Hand-over note after the visit to the solar installers

They fit home solar systems and want a wall-mounted LiFePO4 battery pack, to store the day's surplus for a separate inverter. We expect 2,000 a year.

**Inverter.** It accepts 40 to 60 V and draws up to 90 A continuously. Its input capacitors total about 15 mF. It talks CAN or RS485 through RJ45 plugs, and packs must be able to run in parallel. They want at least 7.5 kWh.

**Space.** The niche allows 650 mm width, 820 mm height and 200 mm from the wall, everything included. Packs hang side by side, so nothing may stand more than 5 mm beyond the sides.

**Hanging.** Two fitters lift it by its sides, so 95 kg is the limit. They can't see the wall fixing while they lift, and must find it from 10 mm off. Fixings are M8 anchors, often in wall studs 406.4 mm apart. The mounting must hold four times the pack's weight, and the pack must not lift off without a tool.

**Connections.** Power cables come from above with M8 lugs, up to 50 mm², and the earth lead has an M6 lug. The householder needs a main switch, a start button and a readable state of charge.

**Surroundings.** Indoors, 5 to 40 °C, IP20. Gas from a failed cell must not blow toward someone in front. Transport shocks reach 15 g. They expect ten years of daily cycling.

**Service.** The main fuse and the control electronics must be changed from the front, with the pack still hanging.

**Making it.** We cut, fold, weld, machine and paint metal, and assemble. Our usual suppliers offer castings, forgings, pressings, extrusions, plastic and rubber mouldings, printed parts, springs, insulation, circuit boards, cable looms and catalogue parts.

# The design

**Sixteen cells, and which way they face**

The inverter's window fixes the string. A cell works between about 2.7 and 3.6 V, so sixteen in series give 43.2 to 57.6 V. Seventeen would reach 61.2 V, and fifteen would fall to 40.5 V, too near the cut-off. At 51.2 V nominal, 7.5 kWh needs 147 Ah. I take a catalogue cell of 172 Ah, 280 x 64 x 82 mm and 3.2 kg: 8.8 kWh and 51.2 kg.

One row of sixteen would be over a metre wide. Two tiers of eight, with the cells upright and the poles to the front, need a bay 533.8 mm wide. Turning the broad faces to the wall would save 18 mm of depth, but eight cells would then take 656 mm of the 650 allowed. Their broad faces, which swell, would also have no neighbour to press against.

The string snakes through the columns and both ends come out at the top. Cables, switch and electronics therefore go above the cells, and every cell joint faces the front.

**Holding cells that swell**

Each tier has nine foam pads, 2 mm free and squeezed to 1.7, with epoxy-glass sheets between cells. I allow 8 kN from an aged row. The box can't take that: on a side 100 mm deep, 280 high and 1.2 thick, the bending stress is 8,000 x 100 / 8 over 67 mm³, about 1,500 MPa.

So the cells get their own frame. Three channel shelves sit between two S355 compression plates 4 mm thick, tied by six M6 rods. A row presses on 280 of the 301 mm between rods, so a plate sees 8,000 x (301 / 4 - 280 / 8) = 322 N m. Its channel section, less the rod holes, has about 1,380 mm³, so 230 MPa against a yield of 355. The middle pair of rods takes about 10 of the rows' 16 kN, or 5 kN each, against a proof load of 11.6. No weld carries the swelling.

A hat-shaped S355 rail, 22 mm high, holds each tier back. At 15 g a tier of 25.6 kg pushes forward with 3.8 kN. Over 512 mm that is 241 N m, or about 260 MPa at a vent slot.

**The box and its gas path**

A folded rear tray and a front cover, both 1.2 mm DC01, make a box 570 x 720 x 138. At 2,000 a year, laser and press brake suit it, since a drawing die for this size would see little work. Eighteen countersunk M3 screws close the cover. The bottom has 41 slots, 24 x 3, and the upper rear wall has the same. The rear ones open into the 40 mm gap at the wall, away from anyone in front.

**Hanging it blind**

Keyholes over screw heads would need sight. I put two upright tongues on the wall bracket, each 127 mm wide and 2 thick, and a folded pocket on the box that drops over them. The pocket's leg flares by 10 mm and its ears by 14. With the play, it catches from 12 mm forward and 15 aside. The bracket has slots for M8 at 406.4 mm and in the centre, in two rows. Two lock screws stop the pack from lifting off.

**Handles inside the wall**

Fixed handles would break the 5 mm limit, so each side has a cast dish, 12 mm deep, with a folding bail. I size for 400 N a side. The open bail stops on the dish's edge only 4.4 mm from its pin, while the hand pulls at 25 mm. The pin therefore takes 400 x 25.2 / 4.4 less 400, about 1.9 kN. With half of that at each end and 4 mm between the middles of arm and dish wall, a 3.9 mm pin sees 650 MPa. It has to be hardened stainless. Dish and bail are investment cast in 17-4PH. A 3 mm plate spot-welded inside stiffens the wall round the opening.

**The current path**

The plus side runs through a 150 A fuse and a 125 A breaker, which is the householder's switch. Main bars are copper, 20 x 3: 1.7 A/mm² at 100 A, and 2.4 where they narrow to 14 mm in the breaker. The two bars from the end cells and the one from breaker to fuse are stacks of 0.3 mm foils with loops, so that moving cells and sheet-metal tolerances don't pry at the joints. Fifteen humped links, 25 x 2, join the cells. At 30,000 a year they earn a progressive die.

The minus side runs through the battery management system (BMS). A contactor would do the switching, but a coil holding at 5 W takes 120 Wh a day. I use two opposed banks of six transistors, 2 milliohm each. At 100 A each carries 16.7 A and sheds 0.56 W into a finned sink.

Closing straight onto 15 mF would be a short circuit for a moment. A 5 ohm resistor on the rear wall charges the capacitors first: 11.5 A at most, with a time constant of 75 ms.

The M8 studs stand in a well sunk into the top, 230 mm apart, with the jacks between them. The lugs turn 15 degrees toward the wall, so that the cables pass behind the data plugs. The stud bodies are moulded over their posts, and the caps and the keys are moulded too.

**Bought parts**

Cells, breaker, fuse, insulators, tie rods, resistor, display, push button, jacks and fasteners come from catalogues.

**Order of assembly**

1. Weld lips, well, studs and handle plates into the tray, then powder coat it.
2. Fit handles, terminals, resistor, port board and return bar.
3. Build the cell stack on its floor on the bench: draw the plates home, then fit rails, links, sense boards and guards.
4. Hoist the stack by four ears on its plates, lower it over two pilot studs, and bolt it from behind together with the hanger.
5. Clamp the bars in the breaker on the bench, and raise the unit into the roof.
6. Fit BMS, fuse plate and end bars, and the fuse last.
7. Fit display and button to the cover, plug in, test and close.

**Check against the hand-over note**

- Voltage and energy: met, 43.2 to 57.6 V and 8.8 kWh.
- 90 A continuous: not shown yet. The breaker's 125 A and the fuse's 150 A lie above it, but their derating in the warm box must be worked out. Joint temperatures are to be tested.
- Capacitors: met by calculation. The inverter's output must stay off until the main transistors close.
- CAN, RS485 and parallel packs: hardware provided; to be tested on a real inverter.
- Size: met with the handles folded. 573 wide over the handles, 729 high over the breaker lever, and 180.5 from the wall over the keys. With both handles open it is 620 wide, which leaves the fitters' hands only 15 mm a side in the niche.
- Sides: met, 2 mm proud with the handles folded. Hands, and the keys for the lock screws, still need a gap between packs. The installers must be asked what gap they leave; if it is too small, the lock screws must move.
- Mass: met. I estimate 83 kg of the 95 allowed, with the stout cell frame, and the first pack gets weighed.
- Lifting: missed in the niche, where the open handles leave no room for a hand; the new ones are to be proof loaded. At 83 kg each handle carries slightly over my 400 N. The finger room is only 18 x 72 mm. The handles also sit 68 mm below the cells' middle, so the fitters must steady the top. The handles must move above the whole pack's centre of gravity, yet to be worked out, and be sized for 83 kg and a jerk. They must also give each hand a full grip, clear of the niche's sides and without pulling the pack forward; whether the 40 mm beside the box and the 12 mm between its wall and the cell frame allow that must still be checked.
- Finding the bracket from 10 mm: met, 12 and 15 mm.
- Anchors: met, slots for M8 at 406.4 mm.
- Four times the weight: to be tested with a proof load, about 3.3 kN.
- Tool to lift off: met, two lock screws.
- Lugs and earth: met, M8 and M6 studs. The well has no cable clamp, so the fitter clamps the cables to the wall.
- Switch, start button and display: met, with the breaker, a 22 mm button and a display window of 70 x 40 mm. Whether the state of charge reads true is to be tested.
- 5 to 40 °C: about 80 W in the cells over 1.7 hours warms 51 kg by some 10 K. That suits discharge up to 55 °C. Charging stops at 45 °C, so a full-rate charge in a 40 °C room may be cut back; to be tested. The sum says 50 °C, so the BMS must be set to lower the current it asks for as the cells near 45 °C. From a start at 40 °C, 40 A adds about 4 K in 4.3 hours; cells still warm from a discharge take longer. At 5 °C they may be charged, but more slowly; the cell maker's limit is needed for the BMS.
- IP20: to be tested with the test finger. The air slots are 3 mm wide and caps cover the terminals. An open way of 22 x 12 mm for the lug would let in the 12 mm finger, so each cap's skirt is closed there and only thinned from 1.8 to 1.2 mm. The fitter cuts it to his lug. That leaves 6 mm under the skirt, and a 3 mm hole for a test probe. A tip of 2 mm radius dips 0.7 mm into that hole, and the stud lies 2 mm down. The lug's barrel reaches out of the cap, so the fitter must draw a shrink sleeve over it up to the cap. The two sleeves aren't among the pack's parts yet and must be added.
- Gas: the slots lead down and to the rear. The flow is to be tested.
- 15 g: to be tested. By calculation the rails hold the cells against a forward shock. Shelves and plates must still be worked out for shocks downward and sideways.
- Ten years: to be tested. The force of aged cells is my assumption and needs measuring. Below 85 % of their capacity the pack holds less than 7.5 kWh, so the maker must show what is left after 3,650 cycles; if it is less, the pack needs larger cells.
- Service from the front: missed in part. Fuse and BMS come out forward with the pack hanging, but the cover's screws go in from the top, bottom and sides, so packs need a gap for the screwdriver. The screws must move to the cover's front, and their nuts must leave the cell frame its way in and out. The fuse's bolts stay live with the breaker open, so they have a hood. Changing a cell or a handle means taking the pack down and hoisting out the frame.

**Low handles and screws out of reach**

The model that follows has neither the new handles nor the front screws yet, and both hold up its release.

design.py (build123d, millimetres) builds the pieces and their assembly, and ends with product, the parts list, where each made piece names the folder of its shop programs. Its other words: bodies: what moves as one, the first standing still; joins: how the copies of a body hold; joints: a tree, each at 0 in the pose drawn; after: joints that move first; holds_by: the pair that keeps a setting, or hand, or load; loose: taken away before the rest moves; stops: copies that meet at the end of a range; springs: their two ends; order: each copy with the way it comes from, and how far; show: about six seconds of the product at work; stands: false if it is held, hung or bolted down; mounted: what a wall, door or bench holds; along: threaded on before the wire is fixed; yearly: how many are made in a year; spec: the ratings, loads, sizes and flows of such a product; tools: tool points with their payload; harnesses: wires and cables with their ends, holds and runs, cut to length. Part 1 of 4:

FILE: design.py
"""Wall-mounted LiFePO4 battery: 16 cells in series, 51.2 V, 172 Ah, 100 A."""

from math import asin, copysign, cos, degrees, radians, sin, tan

from build123d import *


# ---------------------------------------------------------------- sizes
# x = 0 is the middle of the box, y = 0 its front, z = 0 its bottom. Sheet is bent at an inside radius of one thickness.
THIN, MEDIUM, THICK = 1.2, 2, 3  # steel sheet
HARD_BEND = 1.5  # inside radius of S355, in thicknesses
CLEAR = {2.5: 2.7, 3: 3.4, 4: 4.5, 5: 5.5, 6: 6.6, 8: 9}  # clearance hole for each thread
CLINCH = {3: (4.2, 6.3, 1.5), 4: (5.4, 7.9, 2), 5: (6.4, 8.7, 2), 6: (8.7, 11, 4)}  # hole, body across, body high
WELD_STUD = {4: (5.5, 3.54), 6: (7.5, 5.34)}  # ISO 13918 PT: flange and neck across
CONICAL = {6: (14, 6.4, 1.5), 8: (18, 8.4, 2)}  # spring washers DIN 6796, pressed flat: across, bore, thick
WASHER_M3 = (7, 3.2, 0.5)  # ISO 7089, under heads that bear on plastic
LOCK_WASHER = (6.2, 3.6, 0.8)  # DIN 127 B M3, pressed flat
PCB, PCB_HOLE, LEG_PITCH = 1.6, 3.2, 2.54

# Shell
WIDTH, HEIGHT, DEPTH, WALL_Y = 570, 720, 138, 178
COVER_R, COVER_DEPTH, SEAM_Y = 20, 36.5, 37
COAT_GAP = 0.4  # between cover and lips: two coats of powder, and what the bends stray
CORNER_GAP = 0.2  # between the flanges of tray, cover and well; the welds that close it aren't drawn
EAR_Y = 1.8  # where the cover's ends begin over its rolls
TRAY_W, TRAY_H = WIDTH - 2 * COAT_GAP, HEIGHT - 2 * COAT_GAP
ROOF_Z, BACK_Y = HEIGHT - COAT_GAP - THIN, DEPTH - THIN  # inner faces of the tray
LIP_Y, LIP_W, LIP_END = 22, 27, 5  # front edge, width, distance from the corners
SCREW_Y = 30
END_SCREWS = [170 * (k - 1.5) for k in range(4)]
SIDE_SCREWS = [165 * (k - 2) for k in range(5)]  # from half height
SINK_DEPTH = 0.8  # of countersinks in thin sheet
FLAT_HEAD = {2.5: 4.7, 3: 5.6}
VENT_W, VENT_PITCH, VENT_COUNT, VENT_Z = 3, 10, 41, 696

# Terminal well and ports
WELL_X, WELL_Y, WELL_L, WELL_W = -75, 88.5, 308, 71
WELL_Z = 685  # its floor
WELL_FRONT = WELL_Y - WELL_W / 2 - THIN
MINUS_X, PLUS_X = WELL_X - 115, WELL_X + 115
TERMINAL_FLANGE, TERMINAL_FLANGE_T, TERMINAL_HOLES = 32, 3, 24
TERMINAL_D, TERMINAL_UP, TERMINAL_DOWN = 19.6, 10, 10  # barrel; contact faces over and under the floor
TERMINAL_STUD, TERMINAL_TAP, TERMINAL_DRILL, TERMINAL_ROOT = 19, 13, 16, 0.8
TERMINAL_HEX, TERMINAL_CORNERS = 14, 15.4  # the post across flats and over its turned corners
STUD_RELIEF, STUD_LEAD, POST_GROOVE = (6.2, 2), 0.8, (11, 1.5, 4)  # across and wide; chamfer; across, root radius and over the floor
CAP_D, CAP_TOP, CAP_WALL, CAP_WEB, CAP_HOLE = 23, 31, 1.8, 1.2, 3  # CAP_TOP: over the floor; CAP_WEB: the skirt where the fitter cuts it
CAP_H, CAP_CROWN, CAP_SKIRT, CAP_SLOT = 25, 11, 32.6, (22, 12)  # the skirt takes an M8 lug to DIN 46235, up to 50 mm2 and 20 wide
CAP_SLEEVE = (9.8, 7.4, 5.7)  # across, bore and long: it is stretched over the stud's thread
CAP_TURN = 15  # lugs and caps point toward the wall by this, so that the cables pass behind the jacks
PORT_BOARD, PORT_POST, PORT_HOLES = (140, 60), 16, [(x, y) for x in (-65, 0, 65) for y in (-22, 22)]
JACK, JACK_XS = (15.5, 16.5, 16.5), [-45 + 22 * k for k in range(4)]  # CAN, RS485, link in, link out
JACK_PEGS, JACK_PEG_HOLE = [(-5.715, 1.77), (5.715, 1.77)], 3.45
DIP, DIP_X = (12.3, 9.8, 6), 46
LAMPS, LAMP_D, LAMP_H, LAMP_SPACER = [(DIP_X - 4, -11), (DIP_X + 4, -11)], 3, 17.5, 13  # run and alarm
BUZZER_AT, SOUND_HOLE, SOUND_RING = (53, 19), 2.5, 4
EARTH_AT = (-158, WELL_Y - 20, WELL_Z)  # weld stud M6 for the earth lug; the floor is left bare round it
EARTH_WASHER = (16, 8.4, 1.6)  # the lug's seat; it lies on the floor, round the stud's flange
BOND_TRAY, BOND_COVER = (62, WELL_FRONT, 702), (140, THIN, 690)
RING_T = 0.8  # tongue of a ring terminal

# Breaker
BREAKER_X, BREAKER_W, BREAKER_NOSE = 175, 27, 45
BREAKER_L, BREAKER_H, BREAKER_SHOULDER, BREAKER_FOOT = 81, 73.5, 49.5, 5.5
BREAKER_Z = HEIGHT + 0.3 - BREAKER_H
BREAKER_SCREW = 21.5  # from the breaker's middle plane
MOUTH_W, MOUTH_DEEP = 14, 14  # of a bar's end in the breaker
CAGE_X, CAGE_H, CAGE_TOP = 6, 9, 15  # screw, window and top of its terminal cage
LEVER_X, LEVER_Z, LEVER_W, LEVER_R = 6, 67.7, 20, 8.3  # pivot in the breaker; width and radius of the drum
LEVER_LEAN, LEVER_THROW, LEVER_LUG = 8, 45, 20  # degrees
DIN_L, DIN_H, DIN_PITCH = 70, 7.5, 25
DIN_Z = BREAKER_Z + BREAKER_FOOT - DIN_H
CHEEK_W, CHEEK_FLANGE, CHEEK_H, CHEEK_Y = 22, 19, ROOF_Z - DIN_Z - 1, BREAKER_W / 2 + 0.25

# Front panel
BUTTON_Z, BUTTON_TRAVEL = 670, 3
BUTTON_HEAD, BUTTON_HEAD_H, BUTTON_RING, BUTTON_D, BUTTON_THREAD = 25, 2.2, 18.5, 13.5, 22
WINDOW, WINDOW_Z = (70, 40), 606
PANEL_HOLES, PANEL_Z = (103, 63), 608.5
PANEL_BOARD, PANEL_POST, LCD, LCD_ROWS, LCD_PINS = (113, 73), 10, (80, 50), 46, 8
BUTTON_BODY, BUTTON_TAB, BUTTON_TAB_R = 30, 7, 5.5
KEY_X, KEY_ZS, KEY_D, KEY_PROUD = -49.5, [618.5 - 10 * k for k in range(4)], 8, 2.5
KEY_TRAVEL, TACT_RIM, TACT_HEAD, TACT_PINS = 0.25, 4.3, 2.4, (6.5, 4.5)
PANEL_Y = THIN + PANEL_POST
LCD_STRIP, LCD_T, GASKET_T = 2.5, 5.5, 3
KEY_LUGS = (11, 1.4, PANEL_POST - TACT_RIM - 0.6)  # across both, thick, high

# Handles; in their own frame x runs along the grip, y up and z out of the wall
HANDLE_Y, HANDLE_Z = 87, 254
DISH_FLANGE, DISH_MOUTH, DISH_WALL, DISH_DEPTH = (94, 42), (82, 32), 2, 12
DISH_BODY = (DISH_MOUTH[0] + 2 * DISH_WALL, DISH_MOUTH[1] + 2 * DISH_WALL)
DISH_SEAT, DISH_SCREWS, DISH_ROOT = (12, 10), [(x, y) for y in (-13.5, 13.5) for x in (-37, 37)], 0.4  # a boss in each corner, with its screw
CLAMP_W, CLAMP_T, BOSS_SINK = 40, 1.5, 3.6  # BOSS_SINK clears the foot of a screw's head
BOSS_Z = CLAMP_T - DISH_DEPTH
DISH_OPENING, HANDLE_PLATE = [size + 2 * DISH_ROOT for size in DISH_BODY], (96, 100)
GRIP_H, BAIL_W, BAIL_ARM, BAIL_R = 5, 80, 4, 3.4
PIN_D, PIN_Y, PIN_Z = 4, 12.3, -2.4
PIN_L, PIN_RUN, PIN_LEAD = DISH_OPENING[0] - 0.5, PIN_D - 0.1, 0.2
SEAT_Z, BAIL_REACH = PIN_Z - BAIL_R, PIN_Y + DISH_MOUTH[1] / 2 - 0.6
BAIL_SWING = 94
EYE_PLAY = 0.5  # between the bail's eyes and the upper bosses
COIL_WIRE, COIL_R, COIL_PITCH, COIL_X, COIL_REACH = 1, 2.8, 1.25, -30.5, 10  # the spring hooks into the arm at COIL_REACH
COIL_HOOK, COIL_BEND, COIL_WIND, HOOK_HOLE, LEG_HOLE = 9, 2, 30, 1.5, 2  # COIL_WIND: degrees of preload
COIL_START = 270 - degrees(asin(COIL_R / COIL_REACH))
COIL_TURNS = 16 - (COIL_START - 180) / 360
LEG_AT = (COIL_X + COIL_TURNS * COIL_PITCH, PIN_Y - COIL_R)

# Cells and their frame
CELL_T, CELL_L, CELL_H, COLUMNS = 64, 280, 82, 8
AMP_HOURS, RATED_AMPS = 172, 100
POLE_PITCH, POLE_D, POLE_H, POLE_ROOT, POLE_TAP, CELL_VENT = 240, 18, 4, 7, 10, (28, 16)
SEPARATOR_T, SWELL_T, SWELL_SET, LINER_T = 0.5, 2, 1.7, 1  # the foam is drawn free, and squeezed to SWELL_SET; it takes 2 % of swelling
SEPARATOR_OVER = 1  # it stands on the shelf's liner, and covers the tallest cell
SHIM_T = 1  # each row is gauged, and takes from none to six shims for cells 0.5 thick or thin
PITCH = CELL_T + SEPARATOR_T + SWELL_SET  # of the cells, and of every link
ROW_L = COLUMNS * PITCH + SEPARATOR_T + SWELL_SET
BAY_L = ROW_L + 2 * SHIM_T
CELL_XS = [PITCH * (k - (COLUMNS - 1) / 2) for k in range(COLUMNS)]
CELL_FACES = [(-1, CELL_XS[0] - CELL_T / 2), *((1, x + CELL_T / 2) for x in CELL_XS)]  # those that carry a sheet and its pad, and their ways
TIER_PITCH = POLE_PITCH + PITCH
TIER_ZS = [169, 169 + TIER_PITCH]
STACK_Z = sum(TIER_ZS) / 2
FLOOR_W, FLOOR_Y, FLOOR_BAR, FLOOR_LEDGE = 472, BACK_Y - THIN, 20, 34  # the ledges lie behind both ends of every cell
BED, BED_OFFSET = (FLOOR_W - 2, FLOOR_LEDGE - 4, 4), (CELL_L - FLOOR_LEDGE) / 2
CELL_FOOT_Y = FLOOR_Y - BED[2] - LINER_T
CELL_TOP_Y = CELL_FOOT_Y - CELL_H
CELL_Y = CELL_FOOT_Y - CELL_H / 2
POLE_Y = CELL_TOP_Y - POLE_H
LOW_POLE_Z, TOP_POLE_Z = TIER_ZS[0] - POLE_PITCH / 2, TIER_ZS[1] + POLE_PITCH / 2
SHELF_D, SHELF_H, SHELF_LINE, BAY_PLAY = 84, 22.5, 13, 1.7  # SHELF_LINE: holes from the web's face
SHELF_Y, SHELF_FRONT = FLOOR_Y - SHELF_D / 2, FLOOR_Y - SHELF_D
SHELVES = [*((z - CELL_L / 2 - LINER_T, -1) for z in TIER_ZS), (TIER_ZS[1] + CELL_L / 2 + LINER_T + BAY_PLAY, 1)]  # web's face, way of the flanges
FRAME_RISE = BAY_PLAY / 2  # of the frame's middle, and of the screws of rails and guards, over the cells'
FRAME_Z = STACK_Z + FRAME_RISE
BOLT_ZS = [z + way * SHELF_LINE for z, way in SHELVES]
REAR_PITCH, BOLT_HOLE = 80, 7
REAR_XS = [REAR_PITCH * (k - 2.5) for k in range(6)]
FRONT_XS = [31.5 * (k - 8) for k in range(17)]  # holes for nuts; the others pass air
PILOTS, PILOT_L, PILOT_EAR = [(-224, 653), (224, 653)], 30, 24  # studs in the tray, which guide the frame down and hold it until it is bolted
SHELF_NOTCH = (BREAKER_L + 3, 12.5)  # in the front flange: the breaker's way in and out
PLATE_T, PLATE_Y, PLATE_FLANGE, PLATE_HEEL, PLATE_LINE = 4, CELL_TOP_Y - 7, 21, 33, 11  # PLATE_LINE: the flange's holes from the web
PLATE_L, PLATE_R = 632, HARD_BEND * PLATE_T
WEB_Y, WEB_W = (PLATE_Y + BACK_Y) / 2, BACK_Y - PLATE_Y - 2 * (PLATE_R + PLATE_T)  # the flat of a plate's web
ROD_L, ROD_PITCH = 558, (60, 301)  # two tie rods run inside each shelf
RODS = [(WEB_Y + s * ROD_PITCH[0] / 2, k * ROD_PITCH[1]) for k in (-1, 0, 1) for s in (-1, 1)]  # heights from the frame's middle
TAB_W, TAB_L, TAB_PLAY = 14, 7, 0.3  # of a shelf in a plate
TAPE_T, TAPE_REACH = 0.2, 11.5  # in the bend of a plate's heel; from the web to its edge
LIFT_X, LIFT_Y, LIFT_Z, LIFT_W, LIFT_HOLE = 25, 21, 222, 22, 10  # ears for the hoist's shackles: from the web, the front and the frame's middle
RAIL_CROWN, RAIL_W, RAIL_H, RAIL_PAD = 52, 84, 22, (490, 12, 10)  # the pad is drawn free, and squeezed to 7
RAIL_SCREWS = (BAY_L - 2 * PLATE_LINE, 72)
VENT_WAY = (CELL_VENT[1] + 2, CELL_VENT[0] + 2)  # through rail and sense board
SENSE_BOARD, SENSE_POST, SENSE_XS = (510, 56), 8, [-248, -2 * PITCH, 0, 2 * PITCH, 248]
LINK_W, LINK_T, LINK_CORNER, LINK_HUMP, LINK_CROWN, LINK_SLOPE, LINK_COLLAR, LINK_SLOT = 25, 2, 3, 5, 20, 30, 1, 8.6
GUARD_L, GUARD_MARGIN, GUARD_POST, GUARD_HOLE = 530, 24, 12, 16  # GUARD_MARGIN: from a row of poles to the edge
GUARD_TOP, GUARD_NOTCH = 20, 4  # from the top row to the upper guard's edge, and to the floor of its notches
GUARD_Y, GUARD_ZS = PLATE_Y - GUARD_POST, [LOW_POLE_Z, STACK_Z, TOP_POLE_Z]
GUARD_ROWS = [[0], [-PITCH / 2, PITCH / 2], [0]]  # of poles, from each guard's middle
HARNESS_X, TRUNK_X = -PITCH, -76  # where the lower tier's branch of the sense harness runs up, and where both do
GUARD_TIES = [[], [(HARNESS_X, -48), (HARNESS_X, 48)], [(TRUNK_X, -18)]]
POLE_ZS = [z + row for z, rows in zip(GUARD_ZS, GUARD_ROWS) for row in rows]

# Main bars, 20 x 3 copper for 100 A
BAR_W, BAR_T, BAR_END = 20, 3, 12  # BAR_END: from a hole to the end
BAR_STEP, LOOP_W, LOOP_H, FOIL_T = 17, 10, 32, 0.3  # the two end bars are stacks of foils, with a loop that gives every way; BAR_STEP: from the pole to it
ARCH_W, ARCH_H = 16, 18  # the fuse bar is such a stack too, and arches over the fuse plate
BAR_SLOT, SLEEVE_T = CLEAR[8] + 3, 0.8
BARE = {6: 10, 8: 13}  # from a bolt to the end of the sleeve
BAR_Z = WELL_Z - TERMINAL_DOWN - BAR_T
RETURN_X = -263
FUSE_PITCH, FUSE_X, FUSE_Z, FUSE_BLADE, FUSE_BODY = 50.8, 241, 654, 2, (21, 27)
FUSE_XS = [FUSE_X - FUSE_PITCH / 2, FUSE_X + FUSE_PITCH / 2]
INSULATOR_H, INSULATOR_TAP, INSULATOR_SEAT = 25, 10, 13  # INSULATOR_SEAT: from its stud to the fuse plate's edges
HOOD_W, HOOD_T, HOOD_Y, HOOD_LEG, HOOD_FOOT = 36, 1, 3.5, -44, 20  # over the fuse; HOOD_Y: its front; HOOD_LEG: from the fuse's middle
HOOD_SCREWS = [(HOOD_LEG - HOOD_FOOT / 2, z) for z in (3, 12)]  # above the end of the DIN rail
COVER_LINER, COVER_LINER_X, COVER_LINER_Z = (88, 130, 0.5), 219, 646  # inside the cover, before each end of the string
CARRIER_Y = SHELF_FRONT - THICK  # face of the fuse plate
FUSE_Y = CARRIER_Y - INSULATOR_H
FUSE_PLATE_XS, BMS_PLATE_XS = [FRONT_XS[12], FRONT_XS[16]], [FRONT_XS[0], FRONT_XS[8]]

# Battery management system; places are from the board's middle
BMS_X, BMS_Z, BMS_BOARD, BMS_STANDOFF = -135.5, 666, (220, 92), 8
BMS_Y = SHELF_FRONT - BMS_STANDOFF - PCB  # the side with the parts
BMS_HOLES = [(x, y) for x in (-105, 25, 105) for y in (-41, 41)]
STRIP_W, STRIP_Y, STRIP_FROM, STRIP_TO = 14, 28, -106, 16  # copper strips soldered on the board
POST_X, POST_D, POST_H, POST_SPIGOT = CELL_XS[0] - BMS_X, 14, 10, 9
SPIGOT_D, SPIGOT_L, POST_EDGE = POST_SPIGOT - 0.1, BAR_T - 0.2, 0.3
POST_Y = BMS_Y - BAR_T - POST_H
SHUNT_X, SHUNT_GAP, SHUNT_LAP, SHUNT_T, SHUNT_MILLIOHMS = -75, 13, 5, 2, 0.2
BANK_X, FET_PITCH, FET_COUNT, FET_Y, FET_H, DRAIN_W = -22, 12, 6, 4, 4.6, 6
SINK_L, SINK_BASE, SINK_GAP, SINK_HOLES = 88, 5, 6, (48, 79)
FIN_T, FIN_H, FIN_PITCH, FIN_COUNT = 1.6, 14, 8, 10
THERMAL_PAD = (72, 30, 1.8)  # drawn free; the transistors press 0.4 into it
BYPASS_X, BYPASS_Z, BYPASS_OHMS = -155, 660, 5  # the resistor on the rear wall, which precharges the inverter and limits the charge from other packs
BYPASS, BYPASS_BODY, BYPASS_HOLES, BYPASS_FOOT = (100, 30, 13), 76, [(-45, -8), (45, 8)], 2
CUTOUT, CUTOUT_REACH, CUTOUT_LUG = (10, 16, 5), 14, 0.5  # the thermal fuse on the resistor's foot; from its screw to its middle; its lug's thickness

# Sense taps and plugs; a plug has its place on its board and its nets from pin 1 on
TAPS = [(CELL_XS[0], POLE_Y - BAR_T, TOP_POLE_Z),  # B0 to B16: the face under each lead's ring
        *((CELL_XS[0] + PITCH * k / 2, POLE_Y - LINK_HUMP - LINK_T, (STACK_Z, LOW_POLE_Z, STACK_Z, TOP_POLE_Z)[k % 4]) for k in range(2 * COLUMNS - 1)),
        (CELL_XS[-1], POLE_Y - BAR_T, TOP_POLE_Z)]
TIER_TAPS = [[n for n in range(len(TAPS)) if n % 4 in kinds] for kinds in ((2, 3), (0, 1))]
PAD_ASIDE, PAD_Y, GLUE_Y = 24, 18, 26  # a lead's pad lies beside its tap; the lead is glued down at the board's edge
SENSE_Y = PLATE_Y - RAIL_H + MEDIUM - SENSE_POST - PCB
PROBE_XS = [(CELL_XS[2], CELL_XS[-3]), (CELL_XS[1], CELL_XS[-2])]  # thermistors, under two outer pole bolts of each tier
PROBE_RING, PROBE_D, PROBE_NECK, PROBE_L, PROBE_PLUG_Y = 13, 4.5, 10, 20, 21
SENSE_PLUGS = [(HARNESS_X, 16), (HARNESS_X - PITCH, 16)]
SENSE_NETS = [["NTC1", "GND", "NTC2", *(f"B{n}" for n in TIER_TAPS[0])],  # 11 and 13 ways, so that they can't be swapped
              ["NTC3", "GND", "NTC4", *(f"B{n}" for n in TIER_TAPS[1]), "BAT+"]]
MONITOR_NETS = [[*SENSE_NETS[0][:3], *SENSE_NETS[1][:3], *(f"B{n}" for n in range(COLUMNS + 1))],  # at the BMS each plug has a run of cells; this one goes in first
                [*(f"B{n}" for n in range(COLUMNS + 1, len(TAPS))), "BAT+"]]
TIE_BRIDGE, TIE_MOUNT = 9, (12.5, 12.5, 3.4)  # between the holes for a cable tie; a stick-on base for one
COVER_TIES = [(BOND_COVER[0], 650), (-45, 685)]  # for the bond lead and the panel harness
PANEL_PLUG, PANEL_NETS = (-30, 26), ["+12V", "+3V3", "GND", "PANEL_TX", "PANEL_RX", "BUTTON"]
BUTTON_PLUG, BUTTON_NETS = (34, 26), ["BUTTON", "+12V", "GND", "LAMP"]
PORT_PLUG, SIGNALS = (63, 0), ["RUN_LAMP", "ALARM_LAMP", "BUZZER"]
PORT_NETS = ["+12V", "GND", "CAN_RX", "CAN_TX", "HOST_RX", "HOST_DE", "HOST_TX", "LINK_RX", "LINK_DE", "LINK_TX", "ADDRESS", "GND", *SIGNALS]
BMS_PLUGS = {"J1": (80, -40), "J2": (45, -40), "J3": (104, 22), "J4": (103, -16), "J8": (-97, -5)}  # cells 1 to 8, cells 9 to 16, panel, ports, bypass

# Wall mounting
HOOK_Z, TONGUE_Y, TONGUE_H, BRACKET_H = 614, 148, 45, 185
HAT_IN, HAT_OUT, BRACKET_W, BRACKET_CHEEK, ANCHOR_PITCH = 25, 160, 500, 24, (203.2, 90)
EAR_X, HOOK_DEEP = BRACKET_W / 2 + 1.5, 24
FLARE, LEG_FLARE, EAR_FLARE = 30, 10, 14  # degrees; how far the hanger's leg and ears open, to find the bracket blind
LOCK_Y, LOCK_Z, LOCK_HOLE = 165, HOOK_Z - TONGUE_H - 13, 12
SPACER_X, SPACER_W, SPACER_CROWN, FOOT_H = 2 * REAR_PITCH, 24, 48, 3

UP = (Align.CENTER, Align.CENTER, Align.MIN)
DOWN = (Align.CENTER, Align.CENTER, Align.MAX)
SIDES = (-1, 1)


# ---------------------------------------------------------------- shared forms
def grid(dx, dy):
    """The four corners of a hole pattern about its middle."""
    return [(i * dx / 2, j * dy / 2) for i in SIDES for j in SIDES]


def folded(path, t, radius=None):
    """The section of a folded sheet: path is one face, and the metal lies to its left."""
    radius = radius or t
    near = [Vector(p) for p in path]
    ways = [(b - a).normalized() for a, b in zip(near, near[1:])]
    lefts = [Vector(-w.Y, w.X) for w in (ways[0], *ways, ways[-1])]
    far = [p + (a + b) * (t / (1 + a.dot(b))) for p, a, b in zip(near, lefts, lefts[1:])]
    with BuildSketch() as section:
        Polygon(*near, *reversed(far), align=None)
        for k in range(1, len(near) - 1):
            inner, outer = (far[k], near[k]) if ways[k - 1].cross(ways[k]).Z > 0 else (near[k], far[k])
            fillet(section.vertices().sort_by_distance(inner)[0], radius)
            fillet(section.vertices().sort_by_distance(outer)[0], radius + t)
    return section.sketch


def channel(width, height, t):
    """The section of a U that stands on its web; sizes are outside."""
    return folded([(-width / 2, height), (-width / 2, 0), (width / 2, 0), (width / 2, height)], t)


def hat(width, crown, height, t, radius=None):
    """The section of a hat that stands on its brims; crown and height are outside."""
    x, y = crown / 2 - t, height - t
    return folded([(-width / 2, 0), (-x, 0), (-x, y), (x, y), (x, 0), (width / 2, 0)], t, radius)


def folded_box(length, width, height, t):
    """An open box of four flanges on z = 0; the long walls cover the ends of the short ones."""
    with BuildPart() as box:
        extrude(Plane.YZ * channel(width, height, t), length / 2 - 2 * t, both=True)
        extrude(Plane.XZ * channel(length, height, t), width / 2 - 2 * t, both=True)
        with BuildSketch(Plane.XY.offset(2 * t)):
            with GridLocations(0, width - t, 1, 2):
                Rectangle(length, t)
            with GridLocations(length - t, 0, 2, 1):
                Rectangle(t, width - 2 * (t + CORNER_GAP))
        extrude(amount=height - 2 * t)
    return box.part


def flat(length, width, t, corner=1, holes=(), d=PCB_HOLE):
    """A flat blank on z = 0 with round corners and one size of hole."""
    with BuildPart() as blank:
        with BuildSketch():
            RectangleRounded(length, width, corner)
            if holes:
                with Locations(*holes):
                    Circle(d / 2, mode=Mode.SUBTRACT)
        extrude(amount=t)
    return blank.part


def ring(outside, bore, height):
    with BuildPart() as part:
        Cylinder(outside / 2, height, align=UP)
        Hole(bore / 2)
    return part.part


def countersink(d):
    """The room of a flat head in thin sheet, below z = 0."""
    head = FLAT_HEAD[d] / 2
    with BuildPart() as room:
        Cone(head - SINK_DEPTH, head, SINK_DEPTH, align=DOWN)
        Cylinder(head - SINK_DEPTH, THIN, align=DOWN)
    return room.part


def front(x, y, z, turn=0):
    """A place whose z points to the front and whose y points up."""
    return Location((x, y, z), (90, 0, turn))


def rear(x, y, z):
    return Location((x, y, z), (-90, 0, 0))


def under(x, y, z):
    return Location((x, y, z), (180, 0, 0))


def side(way, x, y, z):
    """A place whose z points along way * x and whose y points up."""
    return Plane((x, y, z), (0, way, 0), (way, 0, 0)).location


HANDLES = [side(s, s * TRAY_W / 2, HANDLE_Y, HANDLE_Z) for s in SIDES]
COVER_SEATS = [*(Pos(x, SCREW_Y, HEIGHT) for x in END_SCREWS), *(under(x, SCREW_Y, 0) for x in END_SCREWS),
               *(side(s, s * WIDTH / 2, SCREW_Y, HEIGHT / 2 + z) for s in SIDES for z in SIDE_SCREWS)]
BREAKER_SEATS = [Pos(BREAKER_X, WELL_Y + s * BREAKER_SCREW, ROOF_Z + THIN) for s in SIDES]
PANEL_SEATS = [front(x, 0, PANEL_Z + z) for x, z in grid(*PANEL_HOLES)]
CLAMP_SEATS = [under(x, y, 0) for x, y in DISH_SCREWS if y < 0]
PLATE_TAPS = {3: [front(-PLATE_LINE, PLATE_Y, z - STACK_Z) for z in POLE_ZS],  # for the link guards
              5: [front(-PLATE_LINE, PLATE_Y, tier + screw) for tier, screw in grid(TIER_PITCH, RAIL_SCREWS[1])]}  # for the rails
RAIL_HOLES = [(x, y + FRAME_RISE) for x, y in grid(*RAIL_SCREWS)]
REAR_HOLES = [(x, z) for z in BOLT_ZS for x in REAR_XS]
BYPASS_SCREWS = [(BYPASS_X + x, BYPASS_Z + z) for x, z in BYPASS_HOLES]
NEGATIVE_BOLT = (0, BMS_Z - STRIP_Y - TOP_POLE_Z, POLE_Y - POST_Y, 6)  # an end bar's far bolt: its place from the pole, and its thread
POSITIVE_BOLT = (FUSE_XS[0] - CELL_XS[-1], FUSE_Z - TOP_POLE_Z, POLE_Y - FUSE_Y, 8)
FUSE_BOLT = (FUSE_XS[1] - (BREAKER_X + BREAKER_L / 2 - MOUTH_DEEP), FUSE_Y - WELL_Y, FUSE_Z - BAR_Z)  # the fuse bar's, from the floor of the breaker's mouth


# ---------------------------------------------------------------- shell
def make_tray():
    """Rear wall and four sides of one sheet; the corners are welded and ground."""
    with BuildPart() as tray:
        with Locations(front(0, DEPTH, HEIGHT / 2)):
            add(folded_box(TRAY_W, TRAY_H, DEPTH - SEAM_Y, THIN))
        with BuildSketch(Plane.XY.offset(ROOF_Z)):
            with Locations((WELL_X, WELL_Y)):
                RectangleRounded(WELL_L, WELL_W, 0.6)
            with Locations((BREAKER_X, WELL_Y)):
                RectangleRounded(BREAKER_NOSE + 1, BREAKER_W + 1, 0.6)
        extrude(amount=THIN, mode=Mode.SUBTRACT)
        with Locations(*BREAKER_SEATS):
            add(countersink(3), mode=Mode.SUBTRACT)
        with BuildSketch(*HANDLES):
            RectangleRounded(*DISH_OPENING, 3)
        extrude(amount=-THIN, mode=Mode.SUBTRACT)
        with BuildSketch(Plane.XZ.offset(-DEPTH)):
            with Locations(*REAR_HOLES):  # for the cell frame
                Circle(BOLT_HOLE / 2)
            with Locations(*BYPASS_SCREWS):
                Circle(CLEAR[4] / 2)
            with Locations((0, VENT_Z)), GridLocations(VENT_PITCH, 0, VENT_COUNT, 1):  # outlet for air and vent gas
                SlotOverall(24, VENT_W, rotation=90)
        extrude(amount=THIN, mode=Mode.SUBTRACT)
        with BuildSketch(Plane.XY.offset(COAT_GAP)):
            with Locations((0, 68)), GridLocations(VENT_PITCH, 0, VENT_COUNT, 1):  # air inlet
                SlotOverall(24, VENT_W, rotation=90)
        extrude(amount=THIN, mode=Mode.SUBTRACT)
    return tray.part


def make_cover():
    """Front with rolled upright edges; the folded ends reach out over the rolls, where they are welded and ground."""
    half, zone, seam = WIDTH / 2, 2 * THIN, THIN + CORNER_GAP
    fold = half - COVER_R - zone
    with BuildPart() as cover:
        skin = folded([(-half, COVER_DEPTH), (-half, 0), (half, 0), (half, COVER_DEPTH)], THIN, COVER_R - THIN)
        extrude(Plane.XY.offset(seam) * skin, HEIGHT - 2 * seam)
        with Locations((0, 0, 0), (0, 0, HEIGHT)):
            Box(2 * (fold + THIN), 2 * zone, 2 * zone, mode=Mode.SUBTRACT)  # bend reliefs
        ends = folded([(COVER_DEPTH, HEIGHT), (0, HEIGHT), (0, 0), (COVER_DEPTH, 0)], THIN)
        extrude(Plane.YZ * ends, fold, both=True)
        with BuildSketch(Plane.XY, Plane.XY.offset(HEIGHT - THIN)) as ears:
            Rectangle(WIDTH, COVER_DEPTH, align=UP[1:])
            fillet(ears.vertices().group_by(Axis.Y)[0], COVER_R)
            Rectangle(WIDTH, EAR_Y, align=UP[1:], mode=Mode.SUBTRACT)
            Rectangle(2 * (fold + THIN), zone, align=UP[1:], mode=Mode.SUBTRACT)
        extrude(amount=THIN)
        with BuildSketch(Plane.XZ):
            with Locations((0, WINDOW_Z)):
                RectangleRounded(*WINDOW, 0.6)
            with Locations((0, BUTTON_Z)):
                Circle(22.3 / 2)  # 22 mm hole
            with Locations(*[(KEY_X, z) for z in KEY_ZS]):
                Circle(KEY_D / 2 + 0.4)
        extrude(amount=-THIN, mode=Mode.SUBTRACT)
        with Locations(*PANEL_SEATS):
            add(countersink(2.5), mode=Mode.SUBTRACT)
        with Locations(*COVER_SEATS):
            add(countersink(3), mode=Mode.SUBTRACT)
    return cover.part


def make_cover_liner():
    """Keeps a tilted or dented cover off the end bars and the bolts of BMS and fuse."""
    return flat(*COVER_LINER, 4)


def lip(length, screws):
    """A strip that is spot welded inside the tray's rim and takes the cover's nuts."""
    return flat(length - 2 * LIP_END, LIP_W, THIN, 2, [(x, SCREW_Y - LIP_Y - LIP_W / 2) for x in screws], CLINCH[3][0])


def make_end_lip():
    return lip(WIDTH, END_SCREWS)


def make_side_lip():
    with BuildPart() as strip:
        add(lip(HEIGHT, SIDE_SCREWS))
        with BuildSketch():
            with Locations((HANDLE_Z - HEIGHT / 2, HANDLE_Y - LIP_Y - LIP_W / 2)):  # clears the handle plate
                RectangleRounded(HANDLE_PLATE[1] + 1, HANDLE_PLATE[0] + 1, 4)
        extrude(amount=THIN, mode=Mode.SUBTRACT)
    return strip.part


def make_terminal_well():
    with BuildPart() as well:
        add(folded_box(WELL_L + 2 * THIN, WELL_W + 2 * THIN, ROOF_Z - WELL_Z + THIN, THIN))
        with BuildSketch():
            with Locations((MINUS_X - WELL_X, 0), (PLUS_X - WELL_X, 0)):
                Circle(TERMINAL_D / 2 + TERMINAL_ROOT + 0.1)
                with Locations(*grid(TERMINAL_HOLES, TERMINAL_HOLES)):
                    Circle(CLINCH[3][0] / 2)
            with Locations(*PORT_HOLES):
                Circle(CLINCH[3][0] / 2)
            with Locations(*[(x, 0) for x in JACK_XS]):
                RectangleRounded(JACK[0] + 1, JACK[1] + 1, 0.6)
            with Locations((DIP_X, 0)):
                RectangleRounded(DIP[0], 8, 0.6)
            with Locations(*LAMPS):
                Circle(LAMP_D / 2 + 0.5)
            with Locations(BUZZER_AT):
                Circle(SOUND_HOLE / 2)
                with PolarLocations(SOUND_RING, 6):
                    Circle(SOUND_HOLE / 2)
        extrude(amount=THIN, mode=Mode.SUBTRACT)
    return well.part


# ---------------------------------------------------------------- wall mounting
def make_hanger():
    """A pocket whose leg and two ears flare open below; a lock screw's head stands in each ear's hole. Origin: on the rear wall, level with the seat."""
    leg, slope = TONGUE_Y - DEPTH + 2 * MEDIUM, tan(radians(FLARE))
    bolts, knee, reach = BOLT_ZS[2] - HOOK_Z, LOCK_Z - HOOK_Z - LOCK_HOLE, LOCK_Y - DEPTH + 10
    pocket = [(0, bolts + 12), (0, 0), (leg, 0), (leg, -HOOK_DEEP), (leg + LEG_FLARE, -HOOK_DEEP - LEG_FLARE / slope)]
    ear = [(EAR_X, MEDIUM - HOOK_DEEP), (EAR_X, knee), (EAR_X + EAR_FLARE, knee - EAR_FLARE / slope)]
    with BuildPart() as hanger:
        extrude(Plane.XZ.offset(-reach) * folded(ear, MEDIUM), reach - leg - 2 * MEDIUM)
        mirror(about=Plane.YZ)
        extrude(Pos(0, leg, MEDIUM - HOOK_DEEP) * channel(2 * (EAR_X + MEDIUM), reach - leg, MEDIUM), HOOK_DEEP - 2 * MEDIUM)
        extrude(Plane.YZ * folded(pocket, MEDIUM), EAR_X - MEDIUM, both=True)
        with Locations(side(1, 0, LOCK_Y - DEPTH, LOCK_Z - HOOK_Z)):
            Hole(LOCK_HOLE / 2)
        with Locations(*[front(x, 0, bolts) for x in REAR_XS]):
            Hole(BOLT_HOLE / 2, MEDIUM)
    return hanger.part


def make_wall_bracket():
    """Two upright hats whose crowns rise as tongues, and a cheek at each end for the hanger's ears. Origin: on the wall, level with the tongues' top."""
    crown, middle, span, cheek = TONGUE_Y - WALL_Y, (HAT_IN + HAT_OUT) / 2, HAT_OUT - HAT_IN - 4 * MEDIUM, BRACKET_W / 2 - MEDIUM
    half = [(HAT_IN, -MEDIUM), (HAT_IN, crown), (HAT_OUT, crown), (HAT_OUT, -MEDIUM), (cheek, -MEDIUM), (cheek, -BRACKET_CHEEK)]
    centre = -(BRACKET_H + TONGUE_H) / 2
    with BuildPart() as bracket:
        extrude(Plane.XY.offset(-BRACKET_H) * folded([(-x, y) for x, y in reversed(half)] + half, MEDIUM), BRACKET_H - TONGUE_H)
        with BuildSketch(*[front(s * middle, crown, 0) for s in SIDES]) as tongues:
            Rectangle(span, TONGUE_H, align=DOWN[1:])
            chamfer(tongues.vertices().group_by(Axis.Y)[-1], 10)
        extrude(amount=-MEDIUM)
        with BuildSketch(Plane.XZ):
            with Locations((0, centre)):
                with GridLocations(2 * middle, 0, 2, 1):
                    RectangleRounded(70, 80, 12)
                with GridLocations(*ANCHOR_PITCH, 3, 2):  # the fitter's M8 anchors, in wall holes 12 x 60 or studs at 16 inches
                    SlotOverall(15, CLEAR[8], rotation=90)
        extrude(amount=-crown, mode=Mode.SUBTRACT)
        with Locations(*[side(s, s * BRACKET_W / 2, LOCK_Y - WALL_Y, LOCK_Z - HOOK_Z) for s in SIDES]):
            Hole(CLINCH[6][0] / 2, MEDIUM)
    return bracket.part


def make_wall_spacer():
    """Keeps the bottom of the box plumb."""
    with BuildPart() as spacer:
        extrude(Plane.XZ * hat(REAR_PITCH + SPACER_W, SPACER_CROWN, WALL_Y - DEPTH - FOOT_H, MEDIUM), SPACER_W / 2, both=True)
        with GridLocations(REAR_PITCH, 0, 2, 1):
            Hole(CLEAR[6] / 2)
    return spacer.part


def make_wall_foot():
    with BuildPart() as foot:
        Cone(8.4, 10, FOOT_H, align=DOWN)
    return foot.part


# ---------------------------------------------------------------- handles
def pocket_plan(grow, outer, inner):
    """The dish's mouth less its four bosses, grown all round; the radii of its outer and inner corners."""
    (length, width), (seat_l, seat_w) = (size + 2 * grow for size in DISH_MOUTH), DISH_SEAT
    with BuildSketch() as plan:
        RectangleRounded(length, width - 2 * seat_w, outer)
        RectangleRounded(length - 2 * seat_l, width, outer)
        fillet([plan.vertices().sort_by_distance(corner)[0] for corner in grid(length - 2 * seat_l, width - 2 * seat_w)], inner)
    return plan.sketch


def pocket(plan, floor):
    """A drafted hollow from the face of the dish's flange down to a floor."""
    with BuildPart() as hollow:
        extrude(Plane.XY.offset(DISH_WALL) * plan, floor - DISH_WALL, taper=1.5)
        fillet(hollow.edges().group_by(Axis.Z)[0], 0.5)
    return hollow.part


def dish_casting():
    """A cast pocket with a boss in each corner; the folded bail lies on the lower two, and fingertips pass behind its grip between them."""
    with BuildSketch() as half:
        RectangleRounded(DISH_MOUTH[0], DISH_MOUTH[1] - DISH_SEAT[1], 1.2)
    with BuildPart() as dish:
        with BuildSketch():
            RectangleRounded(*DISH_FLANGE, 3)
        extrude(amount=DISH_WALL, taper=2)
        fillet(dish.edges().group_by(Axis.Z)[-1], 0.6)
        with BuildSketch():
            RectangleRounded(*DISH_BODY, 2.8)
        extrude(amount=BOSS_Z, taper=1)
        fillet([edge for edge in dish.edges() if edge.is_interior], DISH_ROOT)
        with BuildSketch(Plane.XY.offset(BOSS_Z)):  # the pocket's floor, round which the clamp lies flush
            add(pocket_plan(DISH_WALL - 2 * DISH_ROOT, 2, 1))
        extrude(amount=-CLAMP_T, taper=1)
        for s, floor in zip(SIDES, (SEAT_Z, SEAT_Z - EYE_PLAY)):
            add(pocket(Pos(0, s * DISH_SEAT[1] / 2) * half.sketch, floor), mode=Mode.SUBTRACT)
        add(pocket(pocket_plan(0, 1.2, 1.2), BOSS_Z), mode=Mode.SUBTRACT)
    return dish.part


def make_handle_dish():
    with BuildPart() as dish:
        add(dish_casting())
        with Locations(side(1, 0, PIN_Y, PIN_Z)):
            Hole(PIN_D / 2)
        with Locations(*[under(x, y, BOSS_Z) for x, y in DISH_SCREWS]):
            CounterSinkHole(1.5, BOSS_SINK / 2, SEAT_Z - BOSS_Z, 90)  # M3, through the boss
        with Locations(under(*LEG_AT, -DISH_DEPTH)):
            Hole(LEG_HOLE / 2, DISH_WALL)  # takes the spring's leg
    return dish.part


def bail_casting():
    """Origin: on the pin. Swung out, its arms meet the dish's upper edge."""
    with BuildPart() as bail:
        with BuildSketch() as outline:
            with Locations((0, BAIL_R + 1)):
                Rectangle(BAIL_W, BAIL_REACH + BAIL_R + 1, align=DOWN[1:])
                Rectangle(BAIL_W - 2 * BAIL_ARM, BAIL_REACH + BAIL_R + 1 - GRIP_H, align=DOWN[1:], mode=Mode.SUBTRACT)
            fillet(outline.vertices().filter_by_position(Axis.Y, -BAIL_REACH - 1, 0), 2)
        extrude(amount=BAIL_R, both=True)
        faces = bail.edges().group_by(Axis.Z)
        fillet((faces[0] + faces[-1]).filter_by_position(Axis.Y, -BAIL_REACH - 1, 0), 1)
        with BuildSketch(Plane.YZ):  # round eyes
            Rectangle(2 * BAIL_R, 3 * BAIL_R, align=(Align.MIN, Align.CENTER))
            Circle(BAIL_R, mode=Mode.SUBTRACT)
        extrude(amount=BAIL_W, both=True, mode=Mode.SUBTRACT)
    return bail.part


def make_handle_bail():
    with BuildPart() as bail:
        add(bail_casting())
        with Locations(side(1, 0, 0, 0)):
            Hole(PIN_D / 2)
        with Locations(side(-1, -BAIL_W / 2, -COIL_REACH, 0)):
            Hole(HOOK_HOLE / 2, BAIL_ARM + 1)  # takes the spring's hook
    return bail.part


def make_handle_pin():
    """Hardened and ground. It slips through dish and bail; the opening in wall and handle plate shuts it in at both ends."""
    with BuildPart() as pin:
        Cylinder(PIN_RUN / 2, PIN_L, align=DOWN)
        chamfer(pin.edges().filter_by(GeomType.CIRCLE), PIN_LEAD)
    return pin.part


def coil_points():
    """The handle spring's helix, the corner and tip of its hook, and the tip of its straight leg."""
    coil = Edge.make_helix(COIL_PITCH, COIL_TURNS * COIL_PITCH, COIL_R)
    corner = Vector(COIL_R, -(COIL_REACH**2 - COIL_R**2) ** 0.5)
    leg = Vector(0, DISH_DEPTH + PIN_Z - 0.2).rotate(Axis.Z, 360 * COIL_TURNS)
    return coil, corner, corner - Vector(0, 0, COIL_HOOK), coil @ 1 + leg


def make_handle_spring():
    """Torsion spring that folds the bail back; it sits wound up by COIL_WIND."""
    coil, corner, hook, tip = coil_points()
    with BuildPart() as spring:
        with BuildLine() as wire:
            FilletPolyline(hook, corner, coil @ 0, radius=COIL_BEND)
            add([coil.trim(k / 16, (k + 1) / 16) for k in range(16)])
            Line(coil @ 1, tip)
        with BuildSketch(Plane(hook)):
            Circle(COIL_WIRE / 2)
        sweep(path=wire.wire())
    return spring.part


def make_handle_plate():
    """Spot welded inside the tray's wall, which would yield at the opening's corners under half the battery's weight."""
    with BuildPart() as plate:
        with BuildSketch():
            RectangleRounded(*HANDLE_PLATE, 4)
            RectangleRounded(*DISH_OPENING, 3, mode=Mode.SUBTRACT)
        extrude(amount=THICK)
    return plate.part


def make_handle_clamp():
    """A bridge behind each long edge of the dish: the lower takes a lift, the upper a pull. Its legs bear on the handle plate."""
    top, head = DISH_SEAT[1] - DISH_BODY[1] / 2, FLAT_HEAD[3] / 2
    with BuildPart() as clamp:
        extrude(Plane.XZ.offset(-top) * channel(DISH_FLANGE[0], DISH_DEPTH - THIN - THICK, CLAMP_T), CLAMP_W)
        with BuildSketch():
            RectangleRounded(DISH_BODY[0] - 2 * DISH_SEAT[0], DISH_BODY[1], 2)
        extrude(amount=CLAMP_T, mode=Mode.SUBTRACT)
        with Locations(*CLAMP_SEATS):
            CounterSinkHole(CLEAR[3] / 2, head, counter_sink_angle=90)
    return clamp.part


# ---------------------------------------------------------------- cell stack
def make_cell():
    """It stands on z = 0; the square collar at +y marks the plus pole."""
    with BuildPart() as cell:
        with BuildSketch():
            RectangleRounded(CELL_T, CELL_L, 3)
        extrude(amount=CELL_H)
        fillet(cell.edges().group_by(Axis.Z)[0], 2)  # the can is deep drawn
        with BuildSketch(Plane.XY.offset(CELL_H)):
            with Locations((0, POLE_PITCH / 2)):
                RectangleRounded(POLE_D + 6, POLE_D + 6, 4)
            with Locations((0, -POLE_PITCH / 2)):
                Circle(POLE_D / 2 + 3)
        extrude(amount=1.5)
        with BuildSketch(Plane.XY.offset(CELL_H)):
            SlotOverall(*CELL_VENT, rotation=90)
        extrude(amount=-1, mode=Mode.SUBTRACT)
        with Locations((0, 0, CELL_H + POLE_H)), GridLocations(0, POLE_PITCH, 1, 2):
            add(pole_rivet(), mode=Mode.SUBTRACT)
    return cell.part


def pole_rivet():
    """A pole with the square foot that holds it under the cell's lid. Origin: its contact face."""
    with BuildPart() as rivet:
        Cylinder(POLE_D / 2, POLE_H + POLE_ROOT, align=DOWN)
        with Locations((0, 0, -POLE_H - POLE_ROOT)):
            Box(POLE_D + 4, POLE_D + 4, 1.5, align=UP)
    return rivet.part


def make_cell_pole():
    with BuildPart() as pole:
        add(pole_rivet())
        Hole(3, POLE_TAP)  # M6
    return pole.part


def make_frame_floor():
    """Spot welded to the three shelves in a jig, it spaces them and bears the cells on bench and hoist. Its ears go over the tray's pilot studs."""
    low, high, window = SHELVES[0][0] - SHELF_H, SHELVES[2][0] + SHELF_H, (FLOOR_W - 3 * FLOOR_BAR) / 2
    with BuildPart() as floor:
        with BuildSketch() as plan:
            with Locations((0, low)):
                Rectangle(FLOOR_W, high - low, align=UP[1:])
            with Locations(*[(x, z + PILOT_EAR / 2) for x, z in PILOTS]):
                Rectangle(PILOT_EAR, 2 * PILOT_EAR, align=DOWN[1:])
            fillet(plan.vertices(), 3)
            with Locations((0, STACK_Z)), GridLocations(window + FLOOR_BAR, TIER_PITCH, 2, 2):
                RectangleRounded(window, CELL_L - 2 * FLOOR_LEDGE, 10, mode=Mode.SUBTRACT)
            with Locations(*REAR_HOLES, *PILOTS):
                Circle(4, mode=Mode.SUBTRACT)
        extrude(amount=THIN)
    return floor.part


def make_cell_shelf():
    """A channel, bolted to the tray behind. The tie rods draw the compression plates over its tabs and onto its ends, which stay bare to earth them."""
    holes = [x for x in FRONT_XS if abs(x - BREAKER_X) > SHELF_NOTCH[0] / 2 + CLINCH[5][0]]
    with BuildPart() as shelf:
        extrude(Plane.YZ * channel(SHELF_D, SHELF_H, MEDIUM), BAY_L / 2, both=True)
        with BuildSketch() as tabs:
            with Locations((0, WEB_Y - SHELF_Y)):
                Rectangle(BAY_L + 2 * TAB_L, TAB_W)
            chamfer(tabs.vertices(), 2)
        extrude(amount=MEDIUM)
        with BuildSketch():  # the plates' heels pass the rear corners
            with Locations((0, WEB_Y - SHELF_Y + WEB_W / 2 - 1)), GridLocations(BAY_L + 2 * PLATE_T, 0, 2, 1):
                RectangleRounded(2 * (PLATE_HEEL + 1), SHELF_D, 2, align=UP[1:])
        extrude(amount=SHELF_H, mode=Mode.SUBTRACT)
        with Locations(*[rear(x, SHELF_D / 2, SHELF_LINE) for x in REAR_XS]):
            Hole(CLINCH[6][0] / 2, MEDIUM)
        with Locations(*[front(x, -SHELF_D / 2, SHELF_LINE) for x in holes]):
            Hole(CLINCH[5][0] / 2, MEDIUM)
        with BuildSketch(front(BREAKER_X, -SHELF_D / 2, SHELF_H)):
            RectangleRounded(SHELF_NOTCH[0], 2 * SHELF_NOTCH[1], 4)
        extrude(amount=-MEDIUM, mode=Mode.SUBTRACT)
    return shelf.part

def make_compression_plate():
    """An unbroken channel round the ends of both rows, for 8 kN from each when aged. Six rods tie it to its twin, and its ears take the hoist. The cells are at -x."""
    edge = (PLATE_T - PLATE_FLANGE, PLATE_Y)
    slots = [z - MEDIUM - TAB_PLAY + PLATE_T / 2 - FRAME_Z for z, _ in SHELVES[:2]]
    with BuildPart() as plate:
        extrude(Pos(0, 0, LIFT_Z) * folded([(-LIFT_X, LIFT_Y - LIFT_W / 2), (-LIFT_X, PLATE_Y), edge], PLATE_T, PLATE_R), LIFT_W / 2, both=True)
        fillet(plate.edges().filter_by(Axis.X).group_by(Axis.Y)[0], LIFT_HOLE)
        with Locations(side(1, -LIFT_X, LIFT_Y, LIFT_Z)):
            Hole(LIFT_HOLE / 2, PLATE_T)
        mirror(about=Plane.XY)
        extrude(folded([edge, (PLATE_T, PLATE_Y), (PLATE_T, WEB_Y)], PLATE_T, PLATE_R), ROD_PITCH[1], both=True)
        extrude(folded([(PLATE_T - PLATE_HEEL, BACK_Y - PLATE_T), (0, BACK_Y - PLATE_T), (0, WEB_Y - WEB_W / 2)], PLATE_T, PLATE_R), PLATE_L / 2, both=True)
        with BuildSketch(Plane.YZ):
            with Locations(*RODS):
                Circle(CLEAR[6] / 2)
            with Locations(*[(WEB_Y, s * z) for z in slots for s in SIDES]):  # either way up, it hangs on the top shelf's tab and bears the other two
                RectangleRounded(TAB_W + 2 * TAB_PLAY, PLATE_T, 0.8)
        extrude(amount=PLATE_T, mode=Mode.SUBTRACT)
        for d, places in PLATE_TAPS.items():
            with Locations(*places):
                Hole(d / 2, PLATE_T)
    return plate.part


def make_heel_tape():
    """Lines the bend that the end cells' rear edges face. Origin: as the compression plate's."""
    y = BACK_Y - PLATE_T
    with BuildPart() as tape:
        extrude(folded([(0, y - PLATE_R - TAPE_T), (0, y), (-TAPE_REACH, y)], TAPE_T, PLATE_R - TAPE_T), ROD_PITCH[1], both=True)
    return tape.part


def make_hold_down_rail():
    """A hat over the vents, which holds its row against 20 g. Origin: the underside of its brims, which lie on the plates' flanges."""
    with BuildPart() as rail:
        extrude(Plane.YZ * hat(RAIL_W, RAIL_CROWN, RAIL_H, MEDIUM, HARD_BEND * MEDIUM), RAIL_SCREWS[0] / 2 + 8, both=True)
        with BuildSketch():
            with GridLocations(PITCH, 0, COLUMNS, 1):
                SlotOverall(*reversed(VENT_WAY), rotation=90)
            with Locations(*[(x, 0) for x in SENSE_XS]):
                Circle(CLINCH[3][0] / 2)
            with Locations(*RAIL_HOLES):
                Circle(CLEAR[5] / 2)
        extrude(amount=RAIL_H, mode=Mode.SUBTRACT)
    return rail.part


def make_end_shim():
    return flat(CELL_H - 8, CELL_L - 8, SHIM_T, 2)


def make_separator():
    return flat(CELL_H, CELL_L + SEPARATOR_OVER, SEPARATOR_T, 2)


def make_swell_pad():
    return flat(CELL_H - 4, CELL_L - 8, SWELL_T, 2)


def make_shelf_liner():
    return flat(BAY_L - 2, CELL_H, LINER_T, 2)


def make_back_liner():
    """It lies on the bed pads, and reaches out over the compression plates' rear flanges."""
    return flat(BAY_L - 12, CELL_L - 2, LINER_T, 2)


def make_bed_pad():
    return flat(*BED, 3)


def make_rail_pad():
    return flat(*RAIL_PAD)


def link_pressing():
    """The hump gives as the cells swell, and the slots take up their tolerance."""
    foot = LINK_CROWN / 2 + LINK_HUMP / tan(radians(LINK_SLOPE))
    half = [(LINK_CROWN / 2, LINK_HUMP), (foot, 0), (PITCH / 2 + BAR_END, 0)]
    with BuildPart() as link:
        extrude(Plane.XZ * folded([(-x, z) for x, z in reversed(half)] + half, LINK_T), LINK_W / 2, both=True)
        ends = link.edges().filter_by(Axis.Z).group_by(Axis.X)
        fillet(ends[0] + ends[-1], LINK_CORNER)
        with BuildSketch():
            with GridLocations(PITCH, 0, 2, 1):
                SlotOverall(LINK_SLOT, CLEAR[6])
        extrude(amount=LINK_T, mode=Mode.SUBTRACT)
    return link.part


def make_cell_link():
    """Its crown has a drawn collar, tapped M3 for a sense lead."""
    with BuildPart() as link:
        add(link_pressing())
        with Locations((0, 0, LINK_HUMP)):
            Cylinder((3 + LINK_T) / 2, LINK_COLLAR, align=DOWN)
        Hole(1.5)
    return link.part


def tie_holes(x, y):
    """A pair of holes for a tie round a sense harness."""
    return [(x + s * TIE_BRIDGE / 2, y) for s in SIDES]


def link_guard(k, top=GUARD_MARGIN):
    """Epoxy board that keeps cover, tools and harness off a row of links; an insulated socket reaches each bolt through it."""
    rows, ties = GUARD_ROWS[k], GUARD_TIES[k]
    with BuildPart() as guard:
        with BuildSketch():
            with Locations((0, (top - GUARD_MARGIN) / 2)):
                RectangleRounded(GUARD_L, 2 * max(rows) + GUARD_MARGIN + top, 4)
            with Locations(*[(0, y) for y in rows]):
                with GridLocations(PITCH, 0, COLUMNS, 1):
                    Circle(GUARD_HOLE / 2, mode=Mode.SUBTRACT)
                with Locations((0, FRAME_RISE)), GridLocations(RAIL_SCREWS[0], 0, 2, 1):
                    Circle(CLEAR[3] / 2, mode=Mode.SUBTRACT)
            for tie in ties:
                with Locations(*tie_holes(*tie)):
                    Circle(PCB_HOLE / 2, mode=Mode.SUBTRACT)
        extrude(amount=LINER_T)
    return guard.part


def make_lower_link_guard():
    return link_guard(0)


def make_middle_link_guard():
    return link_guard(1)


def make_upper_link_guard():
    """It goes on before the stack is hoisted: the BMS passes over its edge, and the two end bars slide in under it through its notches."""
    with BuildPart() as guard:
        add(link_guard(2, GUARD_TOP))
        with BuildSketch():
            with Locations((CELL_XS[0], GUARD_NOTCH), (CELL_XS[-1], GUARD_NOTCH)):
                RectangleRounded(BAR_W + 6, GUARD_MARGIN, 2, align=UP[1:])
        extrude(amount=LINER_T, mode=Mode.SUBTRACT)
    return guard.part


def tap_pad(tier, n):
    """Where the lead of tap n is soldered into its tier's board."""
    x, _, z = TAPS[n]
    return x + (PAD_ASIDE if n < COLUMNS else -PAD_ASIDE), PAD_Y if z > TIER_ZS[tier] else -PAD_Y


def sense_board(*ties):
    """Gathers a tier's fused taps and its thermistors into one plug; the windows leave the vents free."""
    with BuildPart() as board:
        add(flat(*SENSE_BOARD, PCB, 2, [*((x, 0) for x in SENSE_XS), *ties]))
        with BuildSketch():
            with GridLocations(PITCH, 0, COLUMNS, 1):
                RectangleRounded(*VENT_WAY, 6)
        extrude(amount=PCB, mode=Mode.SUBTRACT)
    return board.part


def make_lower_sense_board():
    return sense_board()
